Subject: Automatic COD workstations for our regional laboratories

We are a provincial environment agency preparing a framework tender for automatic COD analysis workstations, 100 a year. Today our analysts open, fill and heat every tube by hand, with hot acid in front of them. We want to load a machine in the evening and find the results in the morning.

The method is sealed digestion to HJ/T 399-2007: 165 °C for 15 minutes, then photometry. We buy prefilled 16 x 100 mm glass tubes with 19 mm screw caps. The caps take up to 0.4 N m to open. The reagent's ranges are read at 600 nm and 400 nm. Tube handling should be rated for 0.2 kg. One loading must cover 90 samples, finished within 14 hours. Doses go up to 4 mL, with no carry-over from one sample to the next.

The machine gets a place on a bench 1,400 mm wide, 800 mm deep and 750 mm high, counting everything that sticks out. The bench allows 100 kg. Other instruments stand on both sides, so daily loading and emptying must be done from the front. We have 230 V sockets and can give each machine 1,300 W. A 125 mm fume duct ends behind the bench. The machine must work without an outside computer. We would also like storage in it for small supplies, 30 N in each compartment.

Safety will weigh heavily in the award. Acid from a broken or dropped tube must stay inside. Nobody may reach moving or hot parts during a run, and an emergency stop is required. After a power cut, staff must still be able to get their tubes out.

This is a mid-priced purchase. We compare price together with upkeep, so our own technicians should be able to exchange worn parts.

## Design

**What a night of 90 samples asks**

Ninety samples in 14 hours leave 14 x 3600 / 90 = 560 s for each. That is slow for a machine, so storage matters more than speed. Each sample needs a reagent tube, a sample tube and a fresh tip. I take racks of 4 x 13 tubes and 3 x 17 tips, two of each kind: 104 reagents, 104 samples and 102 tips. The digestion block has 24 wells, so standards and samples can share a batch.

The forces are small: 2 N of payload and 0.4 N m on a cap. The hard parts are reach, acid and front access.

**Racks behind the screen**

Stations at the left and racks at the right fill the deck to x = 984 mm. The touch screen needs front area too. Above the door, its 392 mm console would make the machine 1,052 mm high, against 750. Beside a doorway wide enough for all the racks, it would add about 220 mm to a machine 1,194 mm wide, against 1,400.

So the console covers the right of the front, and three racks stand behind it on a shuttle. Once the other three are lifted out, the shuttle slides 260 mm left into the 701 mm doorway. An index plunger locks it at both ends. The price is a fixed loading order.

The door hinges at the top. A side hinge would swing 717 mm of door toward the user, against about 400 mm here.

**One arm for two tools**

A jointed arm with its shoulder 67 mm before the rear wall would need sqrt(375² + 448²) = 584 mm of reach to the front corners. A 4.4 kg head at that distance loads its column with 25 N m. A gantry carries the head from both sides, and its straight axes suit rectangular racks.

It travels 750 x 360 mm, with 160 mm of lift for each tool. The pipette hangs 70 mm right of the gripper, so tubes lie under one sweep and tips under the other.

- X: about 8 kg at 3 m/s² needs 24 N, plus roughly 10 N for seals. The 1.2 N m motor gives 70 N at speed. It drives a belt at each end of the bridge, because one belt would drag the far end behind.
- Y: about 4.4 kg needs 13 N plus seals. The drive gives 26 N.
- Lifts: the gripper and its load weigh about 14 N. The screw drive gives 60 N, and a brake holds it without power.

The X beams are 20 x 30 mm aluminium between posts 957 mm apart. With 60 N at midspan they sag 60 x 957³ / (48 x 69,000 x 45,000) = 0.35 mm. Teaching each station removes most of that, and chamfered wells take the rest.

**Opening a cap**

A clamp holds the glass while four rubber-sleeved pins grip the cap. A screw pushes down a wedge with two 45° slots. Its 352 N thrust gives 352/2 x 0.85/1.15 = 130 N at each jaw's pin, of which I count on 90 N at the fingers. That puts 59 N on each pin. At a friction of 0.6 they hold 4 x 59 x 0.6 x 9.5 mm = 1.3 N m. The spindle turns with 0.5 N m, against 0.4 needed.

The clamp presses with 100 N from each side, which holds 2 x 100 x 0.5 x 8 mm = 0.8 N m on the glass at a friction of 0.5. Both screws lock themselves, so a power cut drops no tube. The gripper floats by 4 mm while a cap finds its thread.

**Dosing, heating, shaking, reading**

A 10.3 mm syringe with 60 mm of stroke moves 5.0 mL. Only air lies between it and the tip, so sample never enters the syringe. A keyhole strips each tip into a 3.3 L bin.

The aluminium block weighs about 3.1 kg. Four 200 W cartridges heat it in 3.1 x 900 x 145 / 800 = 506 s, before losses. A 180 °C cut-out, reset by hand, stands in their circuit.

The shaker's 7.5 mm crank at 16 Hz gives 0.0075 x (2π x 16)² = 76 m/s². About 0.12 kg moves, so the peak torque is near 0.04 N m, against 0.2 available. The mixer and reader turn little more than a cup and a tube, directly on small steppers. The photometer has one light path for each wavelength and reads while the tube turns, which averages scratches.

**Acid in, hands out**

The 8 mm aluminium deck is PTFE-coated and has a gutter that drains into a stainless tray under the racks. The tray holds 582 x 370 x 38 mm = 8.2 L. All 208 tubes filled to the brim hold 3.2 L. Collars and a kerb keep liquid out of the openings at mixer, reader, shaker and heater.

A locking switch holds the door shut. It and the stop button cut drives and heater through a safety relay. After a power cut, a triangular key reaches the lock's release from below, with the middle drawer pulled out.

**Processes for 100 a year**

At this volume I avoid injection moulds. The shell, trays and brackets are laser-cut and folded. The shell is 1.2 mm steel, welded and powder-coated. Most plates and the gripper's body are milled aluminium, which wants open pockets and few set-ups. Racks are cut from polypropylene sheet, located by tabs and welded. The console is vacuum-formed ABS, which needs 3° of draft. Rails, belts, screw motors, bearings, syringe, lock and supplies are catalogue parts.

**Wiring**

A partition separates the electrics bay from the wet side. One driver board rides on the head, so only its feed, the data bus and the lines of the Y motor and Y home sensor pass through the drag chains. A slip ring feeds the jaw motor.

**Assembly and service**

Drawers go on the base first, then the finished deck on its pillars, the electrics, the X frame and the bridge with its head. The shell then slides on from the front. The rear panel and right-hand cover close it, and open for service. The photometer lifts off after two screws, the heater after four once its guard is off. The syringe changes in place.

**Check against the request**

- 100 a year: met by the processes chosen.
- 90 samples per loading: met, 102 with fresh tips.
- 14 hours: to be tested. The cooling rack takes 12 tubes, half a batch.
- 165 °C for 15 minutes: met in heater power; evenness across the wells to be tested.
- HJ/T 399-2007: missed in the low range. The standard names 440 nm; I follow the reagent's 400 nm. It needs its own calibration, and the tender must declare it.
- 600 and 400 nm: met.
- Tubes, caps and 0.4 N m: met on paper, 0.5 N m; grip on wet caps to be tested.
- 0.2 kg: met by the lift; grip to be tested.
- 4 mL: met, 5.0 mL, if the sample tube is more than half full, because the tip's collar stops on its rim. Accuracy over the air cushion is to be tested.
- No carry-over: met by a new tip for each sample.
- Size: met, 1,194 x 705 x 660 mm over stop button, console and duct flange.
- 100 kg: to be tested. The budget is 75 kg, but the built machine may reach 85, and tubes and full drawers add about 15. That leaves nothing for the additions below, so the shell must become aluminium; its stiffness and the machine's new total weight have to be checked.
- Front loading: met, in the shuttle's order.
- 230 V, 1,300 W: met. Heaters and supplies deliver 800 + 350 + 50 = 1,200 W, which is about 1,260 W from the socket if the supplies are 87% efficient.
- 125 mm duct: met.
- No outside computer: met.
- 30 N per drawer: to be tested.
- Spills: missed at the waste bin, where a 1 mm gap along each side leads below the deck. Missed too for a tube that breaks with more than about 6 mL in the mixer or shaker, or 10 mL in the reader, whose cup or dish then overflows inside its collar. Elsewhere met in volume; seals to be tested. The bin needs a sealed rim all round, let into the deck below the chute's feet. Mixer and shaker would fling liquid out of an open dish, so their cups need skirts that shed it outside the collars; the reader turns slowly and needs a deeper dish, so that it holds a full tube, 3,200 / 208 = 15.4 mL. Skirts and dish are to be tested.
- Emergency stop: met if the machine stands at the left of its place. The button is on the right side, near the front, and then has 206 mm of free room beside it. It must move to the console's front, in plain reach; the depth grows to 705 + 39 = 744 mm at most.
- Guarding: met at the door, missed under the deck. The drawers don't lock, and behind the open left one a hand can reach the heater's pan and the shaker. A fixed metal box must enclose that drawer, which then gets lower and a little shorter. The guard's temperature is to be tested.
- Tubes after a power cut: met for those that stand free; missed for one in the gripper or clamp, which stays held, and for a rack under a lowered gripper, whose brake keeps it down. A backup battery must let the machine close an open tube, release the clamp, set down a tube it holds and raise the gripper; its size has to be worked out.
- Exchange of worn parts: met for syringe, motors, fans and supplies, which are screwed on; pressed bearings and bonded finger sleeves need a workshop. Bearings must come in complete screw-on units, and sleeves as tight push-on tubes, whose hold is to be tested.
- Price and upkeep: not costed.

Two smaller weak spots remain. The spindle gear's hub has no nominal gap over the bearing retainer and must be relieved before the first build. The control board's two-way 24 V plugs are alike, so their leads go by labels.

The model that follows has none of these changes yet. All of them hold up its release.

design.py (build123d, millimetres) builds the pieces and their assembly, and ends with product, the parts list, where each made piece names the folder of its shop programs. Its other words: bodies: what moves as one, the first standing still; joins: how the copies of a body hold; joints: a tree, each at 0 in the pose drawn; stops: copies that meet at the end of a range; loops: pins that close a linkage; couples: gears, screws, belts and cables; springs: their two ends; cables: drawn only; order: each copy with the way it comes from, and how far; show: about six seconds of the product at work; carries: the load of its use; yearly: how many are made in a year; spec: the ratings, loads, sizes and flows of such a product; drives: what moves each axis; tools: tool points with their payload. Part 1 of 6:

FILE: design.py
"""Automatic COD analysis workstation: a cabinet with a gantry, a rotary gripper, a pipette and the stations of sealed digestion."""

import math
from functools import cache

from build123d import *


UP, DOWN, LEFT, RIGHT, FRONT, REAR = (0, 0, 1), (0, 0, -1), (-1, 0, 0), (1, 0, 0), (0, -1, 0), (0, 1, 0)
SIDES = (-1, 1)
CUT = Mode.SUBTRACT
ON_BASE = (Align.CENTER, Align.CENTER, Align.MIN)

# ISO metric coarse threads: pitch, clearance hole, socket head, counterbore and key
PITCH = {2.5: 0.45, 3: 0.5, 4: 0.7, 5: 0.8, 6: 1.0}
CLEARANCE = {2.5: 2.9, 3: 3.4, 4: 4.5, 5: 5.5, 6: 6.6}
CAP_HEAD = {2.5: 4.5, 3: 5.5, 4: 7, 5: 8.5, 6: 10}
COUNTERBORE = {3: 6.5, 4: 8, 6: 11}
KEY = {2.5: 2, 3: 2.5, 4: 3, 5: 4, 6: 5}
LEAD_IN = 0.4  # chamfer on seats, spigots and shaft ends
PRESS = 0.02  # holes for pressed pins are reamed so much under size
DOWEL_D, DOWEL_L, DOWEL_PLAY = 4, 16, 0.02  # locating pins: pressed into one piece, a slip fit in the other

# Cabinet; its front left corner stands over the origin
WIDTH, DEPTH, TOP = 1150, 600, 660
SKIN, SKIN_BEND = 1.2, 1.2  # sheet and its inside radius
FOOT_H = 10
SKIRT_Z = FOOT_H - SKIN - 0.3  # the hood's bottom flanges slide under the base
ROOF_R, EDGE_R, RIM = 32, 8, 16  # roof edges, front edges, depth of the front panel's rim
CAP_SPIGOT = 6
KNEE_Z, SLOPE_Y = 76, 26  # the front slopes back below the knee
SLOPE = math.degrees(math.atan2(SLOPE_Y, KNEE_Z - SKIRT_Z))
SLOPE_L = math.hypot(SLOPE_Y, KNEE_Z - SKIRT_Z)
MID_Y = DEPTH / 2
WINDOW_T, WINDOW_R, WINDOW_LAP = 5, 8, 12
SIDE_WINDOW_W, SIDE_WINDOW_H, SIDE_WINDOW_Z = 530, 338, 438
VENT_Z, VENT_FIELD, VENT_LAP, VENT_FOOT = 71, (455, 85), 10, 19  # the vent panel lies behind an opening in the hood
VENT_L, VENT_W, VENT_PITCH, VENT_COUNT = 108, 1.6, (112, 10.5), (4, 8)
STOP_Y, STOP_Z, BUTTON_HOLE = 38, 520, 22.3  # stop button in the right side
PORT_ZS, DUCT_D, DUCT_T = (450, 410), 124, 2  # USB and network sockets below it; flange for a 125 mm fume duct
HATCH_Y, HATCH_Z, HATCH_W, HATCH_H, HATCH_LAP, HATCH_T = 320, 420, 524, 408, 14, 1.5  # service cover in the right side

# Door, with a piano hinge behind its top edge and two gas springs
DOOR_X, DOOR_Z, DOOR_W, DOOR_H = 403.5, 408.5, 717, 397
DOORWAY_W, DOORWAY_H = 701, 360
DOOR_GAP, DOOR_FRAME_T, DOOR_FRAME_W = 3, 1.5, 22
HINGE_Y, HINGE_Z, HINGE_L, HINGE_LEAF, HINGE_STUD_PITCH = -DOOR_GAP / 2, 606, 600, 14, 100
DOOR_OPEN = 85
STRUT_TOP, STRUT_FOOT = (15, 521), (22, 362)  # y and z of the gas springs' balls
STRUT_FACE = DOOR_W / 2 - DOOR_FRAME_W - 2 * DOOR_FRAME_T  # the ball studs' seats, from the door's middle
STRUT_RISE, STRUT_TUBE_L = 9, 112  # the springs work between 158.5 and 244.6 of their 155 to 245
DOOR_SWITCH_X, DOOR_SWITCH_Z, DOOR_SWITCH_YS, DOOR_SWITCH_L, DOOR_SWITCH_H = 435, 218, (8, 38), 120, 30  # guard lock on the deck, behind the sill
DOOR_KEY_W, DOOR_BUFFER_Z = 14, 220
RELEASE_AT, RELEASE_D, RELEASE_ZS = (58, 18), 9, (194, 220)  # the lock's release looks down through the deck: a triangular key turns it, with the middle drawer pulled out

# Drawers
DRAWER_XS, DRAWER_WIDTHS = (228, 582, 955), (320, 320, 358)
DRAWER_Z, DRAWER_H, DRAWER_R, DRAWER_T, DRAWER_GAP = 137.5, 107, 6, 3, 1
NOTCH_TOP, NOTCH_BOTTOM, NOTCH_H = 70, 44, 17
TRAY_W, TRAY_Y, TRAY_Z, TRAY_H, TRAY_T = 280, 14, 90, 60, 1.5
RUNNER_H, RUNNER_T, RUNNER_WALL, RUNNER_Z = 27, 10, 4, 120  # 27 mm ball slides
# Tray length, slide length, slide middle, travel and hole pitch; the left drawer is short, and ends before the waste bin
SHORT, LONG = (138, 150, 80, 105, 36), (250, 250, 139, 175, 90)
DRAWER_KINDS = (SHORT, LONG, LONG)
BRACKET_T = 2

# Console, drawn with its rim on z = 0 and its face upward
CONSOLE_W, CONSOLE_H, CONSOLE_R, CONSOLE_EDGE = 386, 392, 14, 7
CONSOLE_MID, CONSOLE_TILT = 51.5, 5.4  # depth at the middle; the face leans back
CONSOLE_T, CONSOLE_BACK_T, CONSOLE_SEAM = 3.3, 2, 0.3
CONSOLE_DRAFT = 3
SCREEN_W, SCREEN_H, SCREEN_Y = 344, 215, 4
BUTTON_Y, LIGHT_Y, LIGHT_W, LIGHT_H = -133, -166, 250, 7
BUTTON_SEAT_D, BUTTON_SEAT = 25.4, 0.5  # a routed seat under the bezel
CONSOLE_STUDS, CONSOLE_LEADS = (174, 110), (120, -100)
PANEL_FLANGE, PANEL_T, PANEL_BLOCK = 8, 12, (16, 10)  # the touch panel is clamped by its flange

# Base, deck and posts
BASE_T, BASE_Y, BASE_LIP = 1.5, 30, 24
BASE_TOP = FOOT_H + BASE_T
BACK_Y, BACK_T = 597, 1.5  # inner face of the rear panel
DECK_Z, DECK_T = 205, 8
DECK_UNDER = DECK_Z - DECK_T
PILLAR_D, PILLAR_XS, PILLAR_YS = 20, (38, 405, 768, 1119), (56, 545)
POST, POST_XS, POST_HOLE_ZS, POST_DOWEL = 25, (38, 995.5), (280, 455, 560), (8, 5)
PARTITION_X, PARTITION_T = POST_XS[1] + POST / 2, 2
BAY_X = PARTITION_X + PARTITION_T
BAY_SLOT_X, BAY_SLOT, BAY_SLOT_YS = 1085, (100, 8), (100, *range(300, 521, 20))  # cables and air pass into the electrics bay, fingers don't
CABLE_HOLE_D, CABLE_HOLES = 14, [(110, 350), (220, 350), (265, 422), (280, 407), (406, 28), (565, 23)]  # each has a bush that stands proud of the deck
COLLAR_D, COLLAR_WALL, COLLAR_H = 56, 2, 5  # keeps spills from all the holes of mixer, shaker and reader
GUTTER_XS, GUTTER_YS, GUTTER_W, GUTTER_DEPTH, GUTTER_R, OUTLET_X = (62, 996), (44, 530), 12, 3, 14, 430  # runs round all that can spill, and into the spill tray
SILL_TAB_XS = (150, 660)
EXHAUST_FAN_AT, BAY_FAN_AT, INLET_AT, EARTH_AT = (600, 350), (1080, 450), (1080, 260), (1080, 330)  # x and z on the rear panel
TRUNKING_X = 780
GROMMET_AT, GROMMET_HOLE = (545, 485), 25  # y and z on the partition
LUG_T, LOCK_WASHER_T, CERAMIC_WASHER_T, PENNY_WASHER_T, FAN_T, FAN_GUARD_T = 1.6, 0.9, 2, 1.2, 25, 1.6

# Travels, and where the axes stand
X_MIN, X_TRAVEL, X_NOW = 145, 750, 347  # of the gripper's axis
Y_MIN, Y_TRAVEL, Y_NOW = 82, 360, 357
LIFT_TRAVEL = 160
GRIP_MIN, GRIP_NOW = 249, 319  # height of the fingertips
CONE_MIN, CONE_NOW = 267, 423  # height of the tip cone's end: a racked tip seats at 285, which leaves 18 to press it on
SYRINGE_TRAVEL, JAW_TRAVEL, CLAMP_TRAVEL, CRANK_R = 60, 10, 5, 7.5  # jaws: each side

# Standard parts
# Miniature profile rails: rail width and height, hole pitch, counterbore depth; carriage top, gap, width, length, hole pitches, thread depth
RAILS = {9: (9, 6.5, 20, 3.5, 10, 2, 20, 28.9, 10, 15, 3), 12: (12, 8, 25, 4.5, 13, 3, 27, 34.7, 15, 20, 3.5), 15: (15, 10, 40, 4.5, 16, 4, 32, 42.1, 20, 25, 4)}
# NEMA flanges: side, hole pitch, screw, pilot
NEMA = {17: (42.3, 31, 3, 22), 23: (56.4, 47.14, 4, 38.1)}
# Timing belts: pitch, width, land inside the pitch line, back outside it, tooth height
BELTS = {"HTD": (3, 9, 0.38, 0.8, 1.15), "GT2": (2, 6, 0.25, 0.38, 0.7)}
PULLEY_TEETH, PULLEY_HUB = 20, 7
# Spur gears with hubs: module, teeth, face width, hub length
GEAR_MODULE, GEAR_TEETH, GEAR_W, GEAR_HUB = 1, 30, 8, 8
# Ball bearing 6801 and the two spacers between a pair
BEARING_BORE, BEARING_D, BEARING_W, SPACER_L = 12, 21, 5, 14
BEARING_STACK = 2 * BEARING_W + SPACER_L
BEARING_SEAT, BEARING_PASS, BEARING_HOUSING = 12.005, 11.98, 21.01  # inner rings are pressed on k5 seats, and slide over the shaft's end; outer rings slide in H7 bores
SHOULDER_D = 14.5  # touches the inner ring only
SENSOR_D, SENSOR_PITCH, SENSOR_L = 5, 0.5, 20
SENSOR_THREAD = (SENSOR_D, SENSOR_PITCH)
BUFFER_D, BUFFER_H = 10, 14  # steel stop pins with a urethane cover: the carriages meet them from the side, the head's slides end on

# X axis
BEAM_W, BEAM_H, BEAM_Z, BEAM_Y, BEAM_X0, BEAM_X1 = 20, 30, 605, 22, 8, 1095
BEAM_TOP, BEAM_UNDER = BEAM_Z + BEAM_H / 2, BEAM_Z - BEAM_H / 2
RAIL_LIP, RAIL_ROOM = 1, 0.4  # the rail's milled bed: one lip is its reference edge, the other leaves room to align the second rail
BRIDGE_OFFSET, BLOCK_PITCH = 65.5, 48  # the Y beam's middle lies left of the gripper; two carriages on each rail
X_RAIL_L, X_RAIL_X = 842, X_MIN - BRIDGE_OFFSET + X_TRAVEL / 2  # on X and Y the carriages meet their buffers 1.5 past the travel, before anything else touches
X_BELT_Y, X_IDLER_X, SHAFT_X, SHAFT_D = 40.5, 22, 1045, 8
X_MOTOR_L, X_ENCODER_L, X_STUB_L, X_FLANGE_T, X_BRACKET_T = 56, 18, 21, 5, 3  # the motor has a shaft at each end, and drives both belts from the middle
X_MOTOR_Y = MID_Y - (X_MOTOR_L + X_ENCODER_L) / 2
COUPLING_D, COUPLING_L, COUPLING_GRIP, FLAT = 20, 30, 10, 0.5
COUPLING_Y = X_MOTOR_Y - X_STUB_L + COUPLING_GRIP - COUPLING_L / 2
SHAFT_YS, SHAFT_FLAT_L = (BEAM_Y + 2, COUPLING_Y - COUPLING_L / 2 + COUPLING_GRIP), 7
SHAFT_FLAT_YS = (X_BELT_Y + 9.5, SHAFT_YS[1] - COUPLING_GRIP / 2)
SHAFT_SEAT, X_HOME_X = 15.99, 70  # the seat is K7 for the 16 mm bearing
CROSS_T, CROSS_SCREW_PITCH = 15, 16  # a cross member joins the beams' ends, and carries the motor and a second bearing for each shaft
CROSS_X, X_BRACKET_Y = BEAM_X1 - CROSS_T, X_MOTOR_Y - 24
PILLOW_Y, PILLOW_T, PILLOW_NOSE = 210, 10, 15
AXLE_D, AXLE_L, AXLE_COLLAR, AXLE_PULL, TENSION_SLOT = 8, BEAM_W + 0.05, 2, 10, 14  # idler axle: slides in its slot between collar and washer, pulled by a screw
TROUGH_Z, TROUGH_T, TROUGH_W, X_CHAIN_X = 470, 1.5, 30, 520

# Bridge and Y axis, about the Y beam's middle plane
Y_BEAM_T, Y_BEAM_L, Y_BEAM_UNDER, BRIDGE_PLATE_T = 15, 496, 564, 6
BRIDGE_Z = BEAM_TOP + RAILS[15][4]
Y_RAIL_L, Y_RAIL_Z, Y_BELT_Z, Y_BELT_X, Y_IDLER_Y, Y_MOTOR_Y, Y_HOME_Y = 452, 618, 587, 14, 68, 524, 118
CHAIN_PLATE_T, Y_CHAIN_Y, LINK_RISE, CHAIN_R = 3, 330, 15, 28
HEAD_LINK_Y, HEAD_LINK_Z = 15, Y_BEAM_UNDER - 2 * (LINK_RISE + CHAIN_R)  # the Y chain's moving end lies plumb under its fixed end

# Head, about the gripper's axis
CARRIAGE_X, CARRIAGE_T, CARRIAGE_Y, CARRIAGE_W, CARRIAGE_ZS = -42, 8, 38, 90, (470, 635)
HEAD_X0, HEAD_X1, HEAD_Y, HEAD_T, HEAD_ZS = CARRIAGE_X + CARRIAGE_T, 106, 58, 8, (338, 560)
HEAD_BACK = HEAD_Y + HEAD_T
HEAD_SCREW_ZS, HEAD_DOWEL_ZS = (490, 515, 540), (478, 528)
MOTOR_PLATE_T, MOTOR_PLATE_YS = 6, (13, 109)
MOTOR_Z = HEAD_ZS[1] + MOTOR_PLATE_T
PIPETTE_X = 70
LIFT_SCREW_XS, LIFT_SCREW_Y, LIFT_RAIL_XS, LIFT_RAIL_L = (-4, 60), 36, (30, 90), 205
SLIDE_H, SLIDE_MIN, SLIDE_Y, SLIDE_T = 26, 372, HEAD_Y - RAILS[12][4], 14
LIFT_RAIL_Z = SLIDE_MIN + LIFT_TRAVEL / 2
NUT_BARREL, NUT_HOLES, LIFT_LEAD, FINE_LEAD = 10.2, 16, 8, 2  # Tr8 flange nuts
NUT_DEPTH = 10
FLOAT, FLOAT_GAP, FLOAT_SLEEVE_D = 4, 9, 4  # the gripper hangs from its nut on two sleeves, and gives against two springs while a cap finds its thread
FLOAT_SPRING_D, FLOAT_SPRING_WIRE, FLOAT_SPRING_FREE = 5.4, 0.5, 13
SYRINGE_Y, SYRINGE_ARM, SYRINGE_Z, SYRINGE_SLIDE_H, HOLDER_ZS = 88, 22, 472, 12, (448, 462)
BARREL_D, BARREL_L, PLUNGER_D, GUIDE_D = 14, 80, 5, 6
BARREL_COLLAR, COLLAR_SEAT, KEEPER_T, KEEPER_SCREW_X = (17, 2), 1.95, 2, 13.5  # the keeper clamps the syringe's steel collar; nothing presses on the glass
COVER_Y, COVER_T, COVER_ZS, COVER_SLOT = -32.5, 1.2, (390, 650), (24, 90)
HEAD_BOARD_AT, BOARD_T, BOARD_RISE = (71, 445), 1.6, 6
CODE_READER_Z, CODE_WINDOW = 351, 14  # reads the label of the raised tube, while the spindle turns it
HOME_SENSORS, HOME_Z = [(28, 38), (92, 38), (27, 97)], 550  # gripper lift, pipette lift, syringe
TOP_BUFFERS = [(38, 38), (82, 38), (-26, 81)]  # stop each slide 4 short of its sensor, and the spindle's gear 2 short of the lift's motor

# Gripper, from the fingertips up
JAW_X, JAW_W, JAW_D, JAW_ZS, JAW_SLOT_Z = 12, 14, 25, (18, 51), 22
JAW_PRONG, JAW_PRONG_Z, PRONG_ROOM = 9, 42, (0.2, 0.5)  # each jaw reaches over the other along one rod, so its guide is 23 long
FINGER_Y, FINGER_D, FINGER_L, SLEEVE_D, SLEEVE_L = 8, 4, 30, 6, 14
ROD_Y, ROD_Z, ROD_D, WEDGE_Z, PIN_D, PIN_L = 8.3, 46.5, 5, 36.5, 3, 24
WEDGE_W, WEDGE_H, WEDGE_T, WEDGE_PLAY, JAW_SCREW_D, JAW_SCREW_L = 44, 18, 8, 0.2, 5, 37
WEDGE_NUT_D, WEDGE_NUT_L = 10, 7.5  # a bronze barrel nut, which finds its own line in the hardened wedge
THRUST_Z, THRUST_D, THRUST_H, THRUST_ROOM, PILOT_SEAT = 57.5, 12, 4, 14, 2.5  # the wedge goes down to grip; the screw bears on the body through a thrust bearing, not on the motor
GRIP_BODY_W, GRIP_BODY_D, GRIP_BODY_ZS, GRIP_ROOF, JAW_MOTOR_L = 55, 42, (41, 62), 10, 40
FLANGE_Z, FLANGE_D, FLANGE_T, SPINDLE_BORE = GRIP_BODY_ZS[1] + JAW_MOTOR_L, 52, 4, 7
GRIP_SLIDE_Z = SLIDE_MIN - GRIP_MIN
GRIP_TOP = GRIP_SLIDE_Z + SLIDE_H / 2
LEAD_SLOT, BORE_MOUTH = (6.5, 2.5), 1.5  # the jaw motor's lead is laid in this slot and up the bore before the flange is screwed on
LEAD_PLUG_D, LEAD_PLUG_ZS = 5.8, (112, 124)  # it plugs into the slip ring's lead, whose 30 of slack lie in the bore
DOG_W, DOG_L, DOG_SLOT, SLIP_RING_HOLE = 2.8, 10.4, (3, 3), 11  # the slip ring's rotor floats in the bore, is turned by its dog, and lifts out
INDEX_Y, INDEX_HOLE = -19.5, 5  # a sensor in the slide finds this hole in the flange, and with it the fingers' angle
GRIP_SLIDE_X, GRIP_SLIDE_Y = -22, -25
RETAINER_T, STANDOFF_L, DRIVE_PLATE_T = 2, 20, 4
DRIVE_PLATE_Z = GRIP_TOP + RETAINER_T + STANDOFF_L
GEAR_Z, GEAR_CENTRES, GEAR_TURN, GEAR_NOSE = GRIP_TOP + 14, GEAR_MODULE * GEAR_TEETH, -15, 2
GEAR_SCREW_Z = (GEAR_W + GEAR_HUB) / 2
SPINDLE_TOP = GEAR_Z + 5
SPINDLE_FLAT_Z, SPINDLE_FLAT_L = GEAR_Z - GEAR_SCREW_Z, 5
SPINDLE_MOTOR_XY = tuple(GEAR_CENTRES * f(math.radians(GEAR_TURN)) for f in (math.cos, math.sin))
GEAR_BOSS, GEAR_SHAFT_D, GEAR_HOLES = 16, 6, 15.6  # 28 mm planetary gear: four M3 on a 22 circle
STANDOFFS = [(-12, -16), (9, -18), (-17.5, 9)]

# Pipette, from the cone's end up
CONE_D, CONE_END_D, CONE_TAPER, CONE_L, PIPE_D, PIPE_BORE, PIPE_ZS = 12.6, 11.6, 14, 32, 8, 4, (20, 124)
PIPETTE_SLIDE_Z = SLIDE_MIN - CONE_MIN
TIP_L, TIP_COLLAR, TIP_GRIP = 115, 40, 12

# Tubes (16 x 100 reagent tubes), tips and their racks
TUBE_D, TUBE_L, TUBE_CAP_D, TUBE_CAP_H, TUBE_HOLE = 16, 100, 19, 15, 16.6
RACK_Y, RACK_L, RACK_W, TIP_RACK_W, RACK_PIN_Y = 262, 350, 108, 62, 166
REAGENT_RACK_XS, SAMPLE_RACK_XS, TIP_RACK_XS = (572, 682), (792, 462), (879, 943)  # every tube lies under the gripper's sweep, every tip under the pipette's
RACK_GRID, TIP_GRID = (26, 26, 4, 13), (19, 19, 3, 17)
RACK_Z, RACK_FLOOR_T, RACK_SEAT, RACK_SIDE_T, RACK_SIDE_H, RACK_TOP_T = 158, 8, 4, 4, 74, 5
RACK_TOP_Z = RACK_FLOOR_T + RACK_SIDE_H
RACK_TAB_L, RACK_TAB_PITCH, RACK_TABS = 8, 95, 4  # tabs of the sides locate floor and top for welding
RACK_PIN_D, RACK_PIN_LAND, RACK_PIN_H = 8, 2.5, 9.5  # pointed pins find a rack that is set down 3.5 aside; the front one is off centre, so it goes on one way only
RACK_GRIP, RACK_GRIP_T, HAND_SLOT, HORN_H = 42, 8, 22, 18  # a handle at each end: a bar tenoned and welded into horns of the sides, under the top
HORN_Y = RACK_L / 2 + RACK_GRIP - 3
RACK_WINDOW = (80, 46)
RACK_LIFT = 145  # a rack lifts off its pins, clear of the sill and of the other racks, and is carried out through the doorway
SPILL_XS, SPILL_L, SPILL_T, SPILL_FLANGE, SPILL_LAP = (402, 984), 370, 1, 15, 3  # the tray hangs under the deck, whose edge laps over its walls

# Shuttle for the three racks behind the console: with the other three lifted out, it is drawn into the doorway by the knob of its index plunger
SHUTTLE_X, SHUTTLE_W, SHUTTLE_L, SHUTTLE_T, SHUTTLE_TRAVEL = 856, 230, 358, 1.5, 260
SHUTTLE_RISE, SHUTTLE_WINDOW, SHUTTLE_LIP = 12, (190, 290), (300, 10)  # its floor passes over the tray's pins, its lips between them
SHUTTLE_Z, SHUTTLE_YS, SHUTTLE_EAR = DECK_Z + RAILS[9][4], (62, 472), (60, 522)
TRACK_X, TRACK_L, SHUTTLE_RAIL_Y, GLIDE_Y, GLIDE_W = SHUTTLE_X - SHUTTLE_TRAVEL / 2, 490, 459, 69, 14  # a rail behind, a plastic strip in front
SHUTTLE_PITCH = TRACK_L + 1 - SHUTTLE_TRAVEL - RAILS[9][7]  # the carriages meet the buffers at both ends
LATCH_AT, LATCH_D, LATCH_THREAD, LATCH_PIN, LATCH_TRAVEL, LATCH_NUT = (760, 508), 8, 15, 4, 4, 4  # index plunger M8 x 1, between two thin nuts

# Stations, each about its own middle
HEATER_AT, COOLER_AT, CHUTE_AT = (189, 180), (333, 110), (332, 246)
CLAMP_AT, SHAKER_AT, MIXER_AT, READER_AT = (X_NOW, Y_NOW), (228, 430), (165, 430), (165, 350)
BLOCK_W, BLOCK_L, BLOCK_ZS, WELL_GRID, WELL_D, WELL_DEPTH = 116, 172, (170, 245), (28, 28, 4, 6), 16.3, 52
BLOCK_RIM, BLOCK_BASIN = 4, 3  # the wells open into a basin, which keeps a leak from the leads
GLAND_X, GLAND_YS, GLAND_D, TERMINAL, TERMINAL_Z = -70, (44, 0), 16, (16, 20, 16), 198  # mains and probes come through the pan's floor
CARTRIDGE_D, CARTRIDGE_L, CARTRIDGE_Z, CARTRIDGE_YS, PROBE_YS, PROBE_Z = 10, 100, 181, (-66, -22, 22, 66), (-56, 56), 215
JACKET_XS, JACKET_L, JACKET_TOP, JACKET_T, PAN_Z, PAN_T, GUARD_T = (-94, 69), 196, 255, 10, 158, 1.2, 1
# A kerb lines the heater's opening in the deck. The closed pan hangs inside it, from spacers outside it, and the guard comes down outside both.
KERB_T, KERB_H, KERB_ROOM, KERB_BED = 1, 11, 0.4, 0.1
CERAMIC_L = BLOCK_ZS[0] - PAN_Z
PAN_Y, PAN_FLANGE, PAN_SCREW_Y, PAN_SCREW_XS = JACKET_L / 2 + 2, 15, 109.5, (-60, 36)
KERB_XS, KERB_Y = (JACKET_XS[0] - PAN_T - KERB_ROOM, JACKET_XS[1] + PAN_T + KERB_ROOM), PAN_Y + PAN_T + KERB_ROOM
GUARD_Y = PAN_Y + PAN_FLANGE + 2
COOLER_W, COOLER_YS, COOLER_H, COOLER_GRID, COOLER_WINDOW, COOLER_FAN_X = 124, (-47, 39), 62, (26, 26, 4, 3), (98, 36), 30.5
BIN_W, BIN_L, BIN_H, BIN_WALL, BIN_RIM = 108, 178, 183, 1.5, 5  # hangs in the deck: 3.3 L, and 1.6 tips deep
CHUTE_W, CHUTE_L, CHUTE_TOP, CHUTE_T, CHUTE_FOOT, CHUTE_SCREW, KEYHOLE = 98, 90, 302, 2, 17, (61.5, 64), (26, 28)  # a bridge over the bin, with two keyholes
CATCH_D, CATCH_ZS, CATCH_SEAT_Z, CATCH_WELL = 24, (173, 213), 201, (12, 25)  # the clamped tube stands in a cup that catches spills
CLAMP_X, CLAMP_JAW_W, CLAMP_JAW_H, CLAMP_RAIL_Y, CLAMP_RAIL_L, CLAMP_SCREW_Y, CLAMP_SCREW_Z = 21, 22, 22.5, 42, 80, 20, DECK_Z + 22  # the screw lies close to the tube, so the carriages take 2.6 N m at most
CLAMP_PLATE_X, CLAMP_PLATE_T, CLAMP_NUT_D, PAD_T, PAD_SQUEEZE = -52, 8, 12, 2, 0.5
CLAMP_JAW_Z = DECK_Z + RAILS[9][4]
HOUSING_D, HOUSING_Z, INDEX_Z = 54, 160, 168
CUP_D, CUP_BORE, CUP_FLOOR_Z, MIXER_TOP, READER_TOP = 26, 16.4, 209, 250, 221
MOTOR_BORE, CUP_SHAFT_L, MIXER_THROW = 5.05, 22, 2  # the mixer's cup stands off centre, and turns to and fro
RING_BORE, RING_CORD = 16, 2  # squeezed by 15% between tube and groove, the ring presses with 44 N, and holds wet glass with 4.4 N or more
RING_GROOVE = (19.4, 6.2, 2.4)  # diameter, depth below the rim, and width
DISH_D, DISH_ZS, DISH_WALL, DISH_FLOOR, DISH_GRIP, CUP_FOOT_D = 46, (207, 219), 1.5, 3, 0.08, 28  # a dish on the reader cup's foot holds 8 mL, and pulls off for washing
PHOTOMETER_W, PHOTOMETER_H, BEAM_ZS, OPTIC_BOARD, OPTIC_Z = 68, 55, (229, 239), 46, 234
PHOTOMETER_GUIDE, READER_DOWEL_Y = 10, 22  # only the top of the bore guides the tube; at the beams it turns free
PHOTOMETER_CORNER, PHOTOMETER_SUNK = 27, 12  # two screws from above and two dowels: the body lifts off for cleaning
DARK_ROOM, DARK_ROOM_DEPTH, FILTER_D, FILTER_T = 32, 6, 8, 3
SHAKER_W, SHAKER_D, SHAKER_ZS, SHAKER_ROD_X, SHAKER_ROD_D = 56, 26, (144, 178), 19, 8
CRANK_Z, CRANK_YS, CRANK_D, ROLLER_D = 164.5, (15, 29), 26, 10
SHAKER_WEB_Y, SHAKER_FOOT_Z, SHAKER_BRACKET_T = 35, 135, 3
SHAKER_CUP_H, SHAKER_CUP_FLOOR, SHAKER_CUP_SEAT = 50, 10, 5.5

# Electrics on the partition: y and z of each middle
SUPPLY_24_AT, SUPPLY_12_AT, RELAY_AT, SAFETY_AT, X_DRIVER_AT, EARTH_BAR_AT, FUSES_AT = (420, 290), (470, 420), (360, 420), (270, 420), (400, 525), (545, 400), (270, 525)
BAY_BOARD_AT, CONTROL_BOARD_AT = (175, 280), (150, 410)
DRIVE_BOARD, CONTROL_BOARD, BOARD_MARGIN, PLUG_H = (190, 70), (130, 80), 4.5, 9
UNIT_SIZES = {"24 V": (215, 115, 30, 9), "12 V": (99, 82, 30, 5), "relay": (60, 45, 23, 4), "safety": (45, 90, 70, 8), "driver": (118, 75, 34, 6), "earth": (26, 90, 20, 6), "fuses": (60, 45, 30, 4)}  # length, width, height, terminals
UNIT_FOOT, UNIT_NOTCH, STUD_L, SUPPLY_PLATE_T = 3, 12, 10, 2  # all units come off from the bay: from studs, from the rail, or with their plates
DIN_W, DIN_BASE, DIN_H, DIN_T, DIN_L = 35, 27, 7.5, 1, 100  # top-hat rail TS 35 x 7.5, IEC 60715


def seat(at, way, toward=None):
    """A place at a point, with its z axis along way and its x axis along toward."""
    return Location(Plane(origin=at, z_dir=way, x_dir=toward))


def row(pitch, count):
    return [pitch * (k - (count - 1) / 2) for k in range(count)]


def grid(pitch_x, pitch_y, count_x=2, count_y=2):
    return [(x, y) for x in row(pitch_x, count_x) for y in row(pitch_y, count_y)]


def rail_holes(size, length):
    return row(RAILS[size][2], int((length - 10) // RAILS[size][2]) + 1)


def board_holes(size):
    """One in each corner; the long drive board has two more, between its sockets."""
    span = size[1] - 2 * BOARD_MARGIN
    return grid(size[0] - 2 * BOARD_MARGIN, span) + [(0, -span / 2), (16, span / 2)] * (size == DRIVE_BOARD)


def supply_plate_holes(name):
    """Beyond each end of the supply."""
    return grid(UNIT_SIZES[name][0] + 11, 2 * UNIT_HOLES[name][-1][1])


def terminal_ys(name):
    """Where a unit's terminals lie across it; on relay and driver they leave room for a nut between them."""
    return [y + math.copysign(5, y) * (name in ("relay", "driver")) for y in row(9.5, UNIT_SIZES[name][3])]


def pins_under(racks, width):
    return [rack * Pos(x, y, 0) for rack in racks for x, y in ((width / 4, -RACK_PIN_Y), (0, RACK_PIN_Y))]


def strut_length(angle):
    """Ball to ball, with the door open by angle."""
    y, z, turn = STRUT_TOP[0] - HINGE_Y, STRUT_TOP[1] - HINGE_Z, math.radians(angle)
    return math.dist(STRUT_FOOT, (HINGE_Y + y * math.cos(turn) + z * math.sin(turn), HINGE_Z - y * math.sin(turn) + z * math.cos(turn)))


# Fixing holes of the electrical units
UNIT_HOLES = {"24 V": grid(150, 50), "12 V": grid(74, 62), "relay": grid(47.6, 0, 2, 1), "driver": grid(104, 0, 2, 1), "fuses": grid(0, 30, 1, 2), "earth": grid(0, 76, 1, 2), "rail": grid(80, 0, 2, 1)}

# Sockets on the boards
DRIVE_SOCKETS = {**{f"motor {k}": (x, 28) for k, x in enumerate(row(32, 5), 1)}, **{f"sensor {k}": (x, -29) for k, x in enumerate(row(19, 8)[:4], 1)},
                 **dict(zip(("brake", "spindle", "reader", "bus"), [(x, -29) for x in row(19, 8)[4:]])), "feed": (-87, 0)}
CONTROL_SOCKETS = dict(zip(("door", "emitter", "detector", "probe 1", "probe 2", "cooler 1", "cooler 2", "bay bus", "x home", "console", "x driver", "head bus", "heater", "exhaust", "bay fan", "feed"),
                           [(x, y) for y in (-33, 33) for x in row(14, 8)]), enable=(-59, -6))

# Places of the groups and of the pieces that have copies
CABINET = Location()
HALF_TURN = Pos(0, MID_Y, 0) * Rot(0, 0, 180) * Pos(0, -MID_Y, 0)
PILLARS = [Pos(x, y, BASE_TOP) for x in PILLAR_XS for y in PILLAR_YS]
POSTS = [Pos(x, y, DECK_Z) for x in POST_XS for y in (BEAM_Y, DEPTH - BEAM_Y)]
CORNER_CAPS = [Pos(ROOF_R, 0, TOP - ROOF_R), Pos(WIDTH - ROOF_R, 0, TOP - ROOF_R) * Rot(0, 90, 0)]
HOOD_TABS = [seat(at, REAR, way) for at, way in [((SKIN, BACK_Y, 60), RIGHT), ((SKIN, BACK_Y, 400), RIGHT), ((WIDTH - SKIN, BACK_Y, 60), LEFT), ((WIDTH - SKIN, BACK_Y, 400), LEFT), ((480, BACK_Y, TOP - SKIN), DOWN), ((900, BACK_Y, TOP - SKIN), DOWN)]]
SILL_TABS = [seat((x, SKIN, DECK_Z), DOWN, REAR) for x in SILL_TAB_XS]
VENT_PANELS = [CABINET, Pos(WIDTH, DEPTH, 0) * Rot(0, 0, 180)]
PORTS = [seat((WIDTH, STOP_Y, z), RIGHT) for z in PORT_ZS]
DOOR_SWITCH = Pos(DOOR_SWITCH_X, 0, 0)
RELEASE = DOOR_SWITCH * Pos(*RELEASE_AT, 0)
DOOR = Pos(DOOR_X, 0, 0)
STRUT_BRACKETS = [seat((DOOR_X + s * STRUT_FACE, SKIN, STRUT_FOOT[1]), REAR, (s, 0, 0)) for s in SIDES]
STRUT_STUDS = [seat((DOOR_X + s * STRUT_FACE, *ball), (-s, 0, 0)) for ball in (STRUT_TOP, STRUT_FOOT) for s in SIDES]
STRUT_WAY = (0, STRUT_TOP[0] - STRUT_FOOT[0], STRUT_TOP[1] - STRUT_FOOT[1])
STRUTS = [seat((DOOR_X + s * (STRUT_FACE - STRUT_RISE), *STRUT_FOOT), STRUT_WAY, (s, 0, 0)) for s in SIDES]
HINGE_STUDS = [(x, HINGE_Z - 9) for x in row(HINGE_STUD_PITCH, 6)]
DRAWERS = [Pos(x, 0, 0) for x in DRAWER_XS]
RUNNERS = [drawer * Pos(s * (TRAY_W / 2 + RUNNER_T), kind[2], 0) * Rot(0, 0, 90 + 90 * s) for drawer, kind in zip(DRAWERS, DRAWER_KINDS) for s in SIDES]
DRAWER_BOSSES = [(x, DRAWER_Z + z) for x, z in grid(230, 56)]
CONSOLE = seat((WIDTH - CONSOLE_W / 2, -CONSOLE_BACK_T, TOP - CONSOLE_H / 2), FRONT, RIGHT)
CONSOLE_FACE = Pos(0, 0, CONSOLE_MID) * Rot(-CONSOLE_TILT, 0, 0)
CONSOLE_BLOCKS = [Pos(s * CONSOLE_STUDS[0], y * CONSOLE_STUDS[1], 0) * Rot(0, 0, 90 - 90 * s) for s in SIDES for y in SIDES]
PANEL_BLOCKS = [CONSOLE * CONSOLE_FACE * seat((x, SCREEN_Y + y, -CONSOLE_T), DOWN, RIGHT) for x, y in grid(240, SCREEN_H + 2 * PANEL_FLANGE + PANEL_BLOCK[1] + 1)]
X_BEAMS = [Pos(0, y, 0) for y in (BEAM_Y, DEPTH - BEAM_Y)]
X_RAILS = [beam * Pos(X_RAIL_X, 0, BEAM_TOP) for beam in X_BEAMS]
INWARD = (REAR, FRONT)
X_BELT_YS = (X_BELT_Y, DEPTH - X_BELT_Y)
X_AXLES = [seat((X_IDLER_X, MID_Y + s * (MID_Y - BEAM_Y - BEAM_W / 2), BEAM_Z), (0, -s, 0), LEFT) for s in SIDES]
X_PULLEYS = [seat((SHAFT_X, y, BEAM_Z), way, UP) for y, way in zip(X_BELT_YS, INWARD)]
X_MOTOR = seat((SHAFT_X, X_MOTOR_Y, BEAM_Z), FRONT, RIGHT)
CROSS_SHAFTS = [seat((SHAFT_X, y, BEAM_Z), way, UP) for y, way in zip((0, DEPTH), INWARD)]
COUPLINGS = [shaft * Pos(0, 0, COUPLING_Y) for shaft in CROSS_SHAFTS]
CROSS_ENDS = [seat((CROSS_X + CROSS_T / 2, y, BEAM_Z), way, UP) for y, way in zip((0, DEPTH), INWARD)]
PILLOWS = [seat((SHAFT_X, y, BEAM_Z), way, RIGHT) for y, way in zip((PILLOW_Y, DEPTH - PILLOW_Y), INWARD)]
BRIDGE = Pos(X_NOW - BRIDGE_OFFSET, 0, 0)
BRIDGE_ENDS = [BRIDGE, BRIDGE * HALF_TURN]
X_BLOCKS = [BRIDGE * beam * Pos(x, 0, BEAM_TOP) for beam in X_BEAMS for x in row(BLOCK_PITCH, 2)]
Y_RAIL = BRIDGE * seat((Y_BEAM_T / 2, MID_Y, Y_RAIL_Z), RIGHT, REAR)
Y_AXLE = BRIDGE * seat((Y_BEAM_T / 2, Y_IDLER_Y, Y_BELT_Z), RIGHT, FRONT)
Y_MOTOR = BRIDGE * seat((-Y_BEAM_T / 2, Y_MOTOR_Y, Y_BELT_Z), RIGHT, REAR)
Y_PULLEY = BRIDGE * seat((Y_BELT_X, Y_MOTOR_Y, Y_BELT_Z), LEFT, UP)
AXLE_ENDS = [axle * seat((0, 0, -AXLE_L), DOWN) for axle in X_AXLES + [Y_AXLE]]
HEAD = Pos(X_NOW, Y_NOW, 0)
Y_BLOCKS = [Y_RAIL * Pos(Y_NOW + CARRIAGE_Y - MID_Y + y, 0, 0) for y in row(BLOCK_PITCH, 2)]
LIFT_RAILS = [HEAD * seat((x, HEAD_Y, LIFT_RAIL_Z), FRONT, UP) for x in LIFT_RAIL_XS]
HEAD_MOTORS = [HEAD * seat((x, y, MOTOR_Z), DOWN, toward) for x, y, toward in [(LIFT_SCREW_XS[0], LIFT_SCREW_Y, FRONT), (LIFT_SCREW_XS[1], LIFT_SCREW_Y, RIGHT), (0, SYRINGE_Y, FRONT)]]
GRIPPER = HEAD * Pos(0, 0, GRIP_NOW)
PIPETTE = HEAD * Pos(PIPETTE_X, 0, CONE_NOW)
LIFT_ZS = (GRIP_NOW + GRIP_SLIDE_Z, CONE_NOW + PIPETTE_SLIDE_Z)
LIFT_BLOCKS = [rail * Pos(z - LIFT_RAIL_Z, 0, 0) for rail, z in zip(LIFT_RAILS, LIFT_ZS)]
LIFT_NUTS = [HEAD * Pos(x, LIFT_SCREW_Y, z + SLIDE_H / 2 + gap) for x, z, gap in zip(LIFT_SCREW_XS, LIFT_ZS, (FLOAT_GAP, 0))]
FLOAT_SEATS = [LIFT_NUTS[0] * Pos(x, 0, -FLOAT_GAP) for x in row(NUT_HOLES, 2)]
SYRINGE_NUT = HEAD * Pos(0, SYRINGE_Y, SYRINGE_Z + SYRINGE_SLIDE_H)
SYRINGE = HEAD * Pos(-SYRINGE_ARM, SYRINGE_Y, HOLDER_ZS[1] - COLLAR_SEAT)
KEEPER = SYRINGE * Pos(0, 0, BARREL_COLLAR[1])
JAWS = [GRIPPER * Rot(0, 0, turn) * Pos(JAW_X, 0, 0) for turn in (0, 180)]
FINGERS = [jaw * Pos(0, s * FINGER_Y, 0) for jaw in JAWS for s in SIDES]
SPINDLE_MOTOR = GRIPPER * seat((*SPINDLE_MOTOR_XY, DRIVE_PLATE_Z + DRIVE_PLATE_T), DOWN, RIGHT)
GEARS = [GRIPPER * seat((*centre, GEAR_Z), DOWN, FRONT) for centre in ((0, 0), SPINDLE_MOTOR_XY)]
HEATER, COOLER, CHUTE, CLAMP, SHAKER, MIXER, READER = (Pos(*at, 0) for at in (HEATER_AT, COOLER_AT, CHUTE_AT, CLAMP_AT, SHAKER_AT, MIXER_AT, READER_AT))
SPINNERS = [MIXER, READER]
BEARING_PAIRS = [GRIPPER * Pos(0, 0, GRIP_TOP - BEARING_STACK)] + [at * Pos(0, 0, DECK_UNDER - BEARING_STACK) for at in SPINNERS]
BEARINGS = [pair * Pos(0, 0, z) for pair in BEARING_PAIRS for z in (0, BEARING_W + SPACER_L)]
HEATER_FEET = grid(90, 88)
PAN_FEET = [(x, s * PAN_SCREW_Y) for x in PAN_SCREW_XS for s in SIDES]
PAN_ENDS = [HEATER * Pos(x, 0, PAN_Z - PAN_T) for x in (JACKET_XS[0] - PAN_T, JACKET_XS[1])]
KERBS = [HEATER * Pos(0, 0, (DECK_UNDER + DECK_Z + KERB_H) / 2) * Rot(turn, 0, 0) for turn in (0, 180)]
GLANDS = [HEATER * seat((GLAND_X, y, PAN_Z - PAN_T), DOWN) for y in GLAND_YS]
TERMINAL_BLOCK = HEATER * seat((-BLOCK_W / 2, GLAND_YS[0], TERMINAL_Z), LEFT, UP)
CLAMP_JAWS = [CLAMP * Pos(s * CLAMP_X, 0, 0) for s in (1, -1)]
CLAMP_RAIL = CLAMP * Pos(0, CLAMP_RAIL_Y, DECK_Z)
CLAMP_MOTOR = CLAMP * seat((CLAMP_PLATE_X, CLAMP_SCREW_Y, CLAMP_SCREW_Z), RIGHT, UP)
SHAKER_MOTOR = SHAKER * seat((0, SHAKER_WEB_Y + SHAKER_BRACKET_T, CRANK_Z), FRONT, RIGHT)
CRANK = SHAKER * seat((0, CRANK_YS[1], CRANK_Z), FRONT, UP)
COOLER_FANS = [COOLER * seat((s * COOLER_FAN_X, COOLER_YS[0], DECK_Z + COOLER_H / 2), FRONT, RIGHT) for s in SIDES]
EXHAUST_FAN, BAY_FAN = (seat((x, BACK_Y, z), FRONT, RIGHT) for x, z in (EXHAUST_FAN_AT, BAY_FAN_AT))
INLET = seat((INLET_AT[0], BACK_Y + BACK_T, INLET_AT[1]), REAR, LEFT)
OPTIC_BOARDS = [READER * seat((s * (PHOTOMETER_W / 2 + BOARD_T), 0, OPTIC_Z), (-s, 0, 0), (0, -s, 0)) for s in SIDES]
FILTERS = [READER * seat((PHOTOMETER_W / 2 - DARK_ROOM_DEPTH, 0, z), RIGHT) for z in BEAM_ZS]
TUBE_RACKS, TIP_RACKS = ([Pos(x, RACK_Y, RACK_Z + SHUTTLE_RISE * (abs(x - SHUTTLE_X) < SHUTTLE_W / 2)) for x in xs] for xs in (REAGENT_RACK_XS + SAMPLE_RACK_XS, TIP_RACK_XS))
DOORWAY_RACKS = {"reagent rack 1": 1, "reagent rack 2": 2, "sample rack": 4}  # their numbers; the others ride on the shuttle
RACK_SIDES = [rack * Pos(s * (w - RACK_SIDE_T) / 2, 0, RACK_FLOOR_T) for racks, w in ((TUBE_RACKS, RACK_W), (TIP_RACKS, TIP_RACK_W)) for rack in racks for s in SIDES]
RACK_GRIPS, TIP_RACK_GRIPS = ([rack * Pos(0, s * (HORN_Y - RACK_GRIP_T / 2), RACK_TOP_Z) for rack in racks for s in SIDES] for racks in (TUBE_RACKS, TIP_RACKS))
TRAY_PINS = pins_under([TUBE_RACKS[k - 1] for k in DOORWAY_RACKS.values()], RACK_W)
SHUTTLE_PINS = pins_under(TUBE_RACKS[2:3], RACK_W) + pins_under(TIP_RACKS, TIP_RACK_W)
SHUTTLE_RAIL = Pos(TRACK_X, SHUTTLE_RAIL_Y, DECK_Z)
SHUTTLE_BLOCKS = [Pos(SHUTTLE_X + x, SHUTTLE_RAIL_Y, DECK_Z) for x in row(SHUTTLE_PITCH, 2)]
GLIDE = Pos(TRACK_X, GLIDE_Y, DECK_Z)
LATCH = Pos(*LATCH_AT, SHUTTLE_Z + SHUTTLE_T + LATCH_NUT)
TRAY_ENDS = [Pos(x, RACK_Y, RACK_Z - SPILL_T) for x in (SPILL_XS[0] - SPILL_T, SPILL_XS[1])]
# Dowels, each about its middle
FOOT_DOWELS, BEAM_DOWELS = ([post * Pos(*POST_DOWEL, z) for post in POSTS] for z in (0, BEAM_UNDER - DECK_Z))
HEAD_DOWELS = [HEAD * seat((HEAD_X0, HEAD_Y + HEAD_T / 2, z), LEFT) for z in HEAD_DOWEL_ZS]
READER_DOWELS = [READER * Pos(0, s * READER_DOWEL_Y, DECK_UNDER) for s in SIDES]

PHOTOMETER_DOWELS = [READER * Pos(s * PHOTOMETER_CORNER, -s * PHOTOMETER_CORNER, DECK_Z) for s in SIDES]
REAGENTS = [rack * Pos(x, y, RACK_FLOOR_T - RACK_SEAT) for rack in TUBE_RACKS[:2] for x, y in grid(*RACK_GRID)]
SAMPLES = [TUBE_RACKS[2] * Pos(x, y, RACK_FLOOR_T - RACK_SEAT) for x, y in grid(*RACK_GRID)[:26]]
TIPS = [TIP_RACKS[1] * Pos(x, y, RACK_TOP_Z + RACK_TOP_T + TIP_COLLAR) for x, y in grid(*TIP_GRID)[:25]]
RELAY, SAFETY, X_DRIVER, EARTH_BAR, FUSES = (seat((BAY_X, *at), RIGHT, REAR) for at in (RELAY_AT, SAFETY_AT, X_DRIVER_AT, EARTH_BAR_AT, FUSES_AT))
SUPPLY_24, SUPPLY_12 = (seat((BAY_X + BOARD_RISE + SUPPLY_PLATE_T, *at), RIGHT, REAR) for at in (SUPPLY_24_AT, SUPPLY_12_AT))
SUPPLY_STANDOFFS = [unit * Pos(x, y, -SUPPLY_PLATE_T - BOARD_RISE - PARTITION_T) for unit, name in ((SUPPLY_24, "24 V"), (SUPPLY_12, "12 V")) for x, y in supply_plate_holes(name)]
STUDDED = {"relay": (RELAY, UNIT_FOOT), "driver": (X_DRIVER, UNIT_FOOT), "fuses": (FUSES, UNIT_FOOT), "earth": (EARTH_BAR, UNIT_FOOT), "rail": (SAFETY, DIN_T)}  # the place, and what lies under the nut
UNIT_STUDS = [unit * Pos(x, y, -PARTITION_T) for name, (unit, _) in STUDDED.items() for x, y in UNIT_HOLES[name]]
STUD_NUTS = [unit * Pos(x, y, foot) for name, (unit, foot) in STUDDED.items() for x, y in UNIT_HOLES[name]]
EARTH_STUDS = {  # the lug's seat, which the coat leaves bare, and the metal's thickness
    "rear panel": (seat((EARTH_AT[0], BACK_Y, EARTH_AT[1]), FRONT, DOWN), BACK_T),
    "base": (seat((1090, 575, BASE_TOP), UP, FRONT), BASE_T),
    "hood": (seat((WIDTH - SKIN, 560, 140), LEFT, FRONT), SKIN),
    "cover": (seat((WIDTH, 545, 400), LEFT, DOWN), HATCH_T),
    "deck": (seat((1046, 570, DECK_Z), UP, FRONT), DECK_T),
}
EARTH_LUGS = {**{name: lug for name, (lug, _) in EARTH_STUDS.items()}, "block": HEATER * seat((-BLOCK_W / 2, 28, 212), LEFT, DOWN)}
GROMMETS = [seat((BAY_X, *GROMMET_AT), RIGHT), CONSOLE * seat((*CONSOLE_LEADS, -CONSOLE_BACK_T), DOWN)]
BAY_BOARD, CONTROLLER = (seat((BAY_X + BOARD_RISE, *at), RIGHT, REAR) for at in (BAY_BOARD_AT, CONTROL_BOARD_AT))
HEAD_BOARD = HEAD * seat((HEAD_BOARD_AT[0], HEAD_BACK + BOARD_RISE, HEAD_BOARD_AT[1]), REAR, UP)
BAY_STANDOFFS = [board * Pos(x, y, -BOARD_RISE - PARTITION_T) for board, size in ((BAY_BOARD, DRIVE_BOARD), (CONTROLLER, CONTROL_BOARD)) for x, y in board_holes(size)]
CHAIN_LINKS = [
    seat((X_CHAIN_X, DEPTH - BEAM_Y, TROUGH_Z), UP, RIGHT),
    BRIDGE * seat((30, DEPTH - BEAM_Y, Y_BEAM_UNDER - CHAIN_PLATE_T), DOWN, RIGHT),
    BRIDGE * seat((0, Y_CHAIN_Y, Y_BEAM_UNDER), DOWN, REAR),
    HEAD * seat((-BRIDGE_OFFSET, HEAD_LINK_Y, HEAD_LINK_Z), UP, REAR),
]
BUFFERS = [rail * Pos(s * (length / 2 + 5.5), 0, 0) for rail, length in ((X_RAILS[0], X_RAIL_L), (X_RAILS[1], X_RAIL_L), (Y_RAIL, Y_RAIL_L)) for s in SIDES] + [rail * Pos(-LIFT_RAIL_L / 2 - 5.5, 0, 0) for rail in LIFT_RAILS]
BUFFERS += [HEAD * seat((x, y, HEAD_ZS[1]), DOWN) for x, y in TOP_BUFFERS]
BUFFERS += [SHUTTLE_RAIL * Pos(s * (TRACK_L / 2 + 5.5), 0, 0) for s in SIDES]
SENSORS = [  # the sensing face; the lead leaves at the other end
    seat((X_HOME_X, BEAM_Y + BEAM_W / 2 + 1.5, BEAM_Z), FRONT),
    BRIDGE * seat((Y_BEAM_T / 2 + 1, Y_HOME_Y, Y_BELT_Z + 10), LEFT),
    *[HEAD * Pos(x, y, HOME_Z) for x, y in HOME_SENSORS],
    CLAMP * seat((-CLAMP_X - CLAMP_JAW_W / 2 - 6, 50, CLAMP_SCREW_Z), LEFT),
    SHAKER * seat((0, 0, SHAKER_ZS[0] - 1.5), DOWN),
    *[at * seat((-7.5, 0, INDEX_Z), LEFT) for at in SPINNERS],
    GRIPPER * Pos(0, INDEX_Y, GRIP_TOP - SLIDE_H),
]


class Screws:
    """A set of like screws: standard, thread and length, the places of the groups that have it, the way the heads look, and the heads' seats."""

    sets = []

    def __init__(self, standard, d, length, groups, way, points, body="frame"):
        self.standard, self.d, self.length, self.body = standard, d, length, body
        self.bought = f"{standard} M{d}x{length}"
        self.piece = {"ISO4762": "Cap screw", "ISO7380": "Button screw", "ISO4026": "Set screw", "ISO4017": "Hex screw", "DIN464": "Thumb screw"}[standard] + f" M{d}x{length}"
        self.places = [group * seat(at, way) for group in (groups if isinstance(groups, list) else [groups]) for at in points]
        first = sum(len(other.places) for other in Screws.sets if other.bought == self.bought)
        self.names = [f"{self.piece}-{first + k + 1}" for k in range(len(self.places))]
        Screws.sets.append(self)


# Set screws, sensors, and all screws of the idlers, the gripper and the shaker go in with medium threadlocker; it also seals the threads through the deck
CAP, BUTTON, GRUB, HEX, THUMB = "ISO4762", "ISO7380", "ISO4026", "ISO4017", "DIN464"


def rail_screws(size, length, rails, screw, body="frame"):
    return Screws(CAP, 3, screw, rails, UP, [(x, 0, RAILS[size][1] - RAILS[size][3]) for x in rail_holes(size, length)], body)


def carriage_screws(size, carriages, screw, grip, body):
    return Screws(CAP, 3, screw, carriages, UP, [(x, y, RAILS[size][4] + grip) for x, y in grid(*RAILS[size][8:10])], body)


def motor_screws(size, motors, screw, grip, body="frame"):
    return Screws(CAP, NEMA[size][2], screw, motors, UP, [(x, y, grip) for x, y in grid(NEMA[size][1], NEMA[size][1])], body)


def fan_screws(pitch, fans, way, z, length=30):
    return Screws(BUTTON, 4, length, fans, way, [(x, y, z) for x, y in grid(pitch, pitch)])


# Screws of the cabinet
SILL_SCREWS = Screws(BUTTON, 4, 10, SILL_TABS, DOWN, [(10, 0, -BRACKET_T)])  # reached through the door
DOOR_SWITCH_SCREWS = Screws(BUTTON, 4, 40, DOOR_SWITCH, UP, [(x, sum(DOOR_SWITCH_YS) / 2, DECK_Z + DOOR_SWITCH_H) for x in (20, 95)])
TAB_SCREWS = Screws(BUTTON, 4, 6, HOOD_TABS, UP, [(10, 0, BACK_T)])
BACK_SCREWS = Screws(BUTTON, 4, 6, CABINET, REAR, [(WIDTH / 2 + x, BACK_Y + BACK_T, FOOT_H + 15) for x in row(300, 4)])
HATCH_SCREWS = Screws(BUTTON, 4, 6, CABINET, RIGHT, [(WIDTH + HATCH_T, HATCH_Y + y, HATCH_Z + z) for y, z in grid(220, HATCH_H - HATCH_LAP, 3, 2)])
BRACKET_SCREWS = [Screws(BUTTON, 4, 6, RUNNERS[2 * k:2 * k + 2], DOWN, [(13, y, FOOT_H) for y in row(2 * kind[4] - 20, 2)]) for k, kind in enumerate(DRAWER_KINDS)]
RUNNER_SCREWS = [Screws(BUTTON, 4, 6, RUNNERS[2 * k:2 * k + 2], LEFT, [(-BRACKET_T, y, RUNNER_Z) for y in row(kind[4], 3)]) for k, kind in enumerate(DRAWER_KINDS)]
TRAY_SCREWS = [Screws(BUTTON, 4, 6, RUNNERS[2 * k:2 * k + 2], RIGHT, [(RUNNER_T + TRAY_T, y, RUNNER_Z) for y in row(kind[4], 3)], f"drawer {k + 1}") for k, kind in enumerate(DRAWER_KINDS)]
FRONT_SCREWS = [Screws(BUTTON, 4, 8, DRAWERS[k], REAR, [(x, TRAY_Y + TRAY_T, z) for x, z in DRAWER_BOSSES], f"drawer {k + 1}") for k in range(3)]
CONSOLE_SCREWS = Screws(BUTTON, 4, 10, [CONSOLE * block for block in CONSOLE_BLOCKS], DOWN, [(0, 0, -CONSOLE_BACK_T - SKIN)])
PANEL_SCREWS = Screws(BUTTON, 4, 8, PANEL_BLOCKS, UP, [(0, 0, PANEL_T - CONSOLE_T + PENNY_WASHER_T)])
DECK_SCREWS = Screws(CAP, 6, 20, PILLARS, UP, [(0, 0, DECK_Z - BASE_TOP)])
POST_SCREWS = Screws(CAP, 6, 20, POSTS, DOWN, [(0, 0, -DECK_T)])
BEAM_SCREWS = Screws(CAP, 6, 35, POSTS, UP, [(0, 0, BEAM_TOP - DECK_Z - 7)])
SPILL_SCREWS = Screws(BUTTON, 4, 8, CABINET, DOWN, [(sum(SPILL_XS) / 2 + x, RACK_Y + y, DECK_UNDER - SPILL_T) for x, y in grid(240, SPILL_L + 18, 3, 2)])
SHUTTLE_RAIL_SCREWS = Screws(CAP, 3, 10, SHUTTLE_RAIL, UP, [(x, 0, RAILS[9][1] - RAILS[9][3]) for x in rail_holes(9, TRACK_L)[::3]])
SHUTTLE_SCREWS = carriage_screws(9, SHUTTLE_BLOCKS, 4, SHUTTLE_T, "shuttle")
GLIDE_SCREWS = Screws(CAP, 4, 12, GLIDE, UP, [(x, 0, 5) for x in row(220, 3)])
PARTITION_SCREWS = Screws(BUTTON, 4, 10, POSTS[2:], RIGHT, [(POST / 2 + PARTITION_T, 0, z - DECK_Z) for z in POST_HOLE_ZS])
FLANGE_SCREWS = Screws(BUTTON, 4, 8, CABINET, UP, [(PARTITION_X + 14, MID_Y + y, DECK_Z + PARTITION_T) for y in (-245, 0, 245)])
TROUGH_SCREWS = Screws(BUTTON, 4, 8, [POSTS[1], POSTS[3] * Rot(0, 0, 180)], RIGHT, [(POST / 2 + TROUGH_T, 0, POST_HOLE_ZS[1] - DECK_Z)])
EXHAUST_SCREWS = fan_screws(105, EXHAUST_FAN, DOWN, -BACK_T - DUCT_T, 35)
BAY_FAN_SCREWS = fan_screws(50, BAY_FAN, DOWN, -BACK_T)
INLET_SCREWS = Screws(BUTTON, 3, 8, INLET, UP, [(x, 0, 3) for x in row(40, 2)])
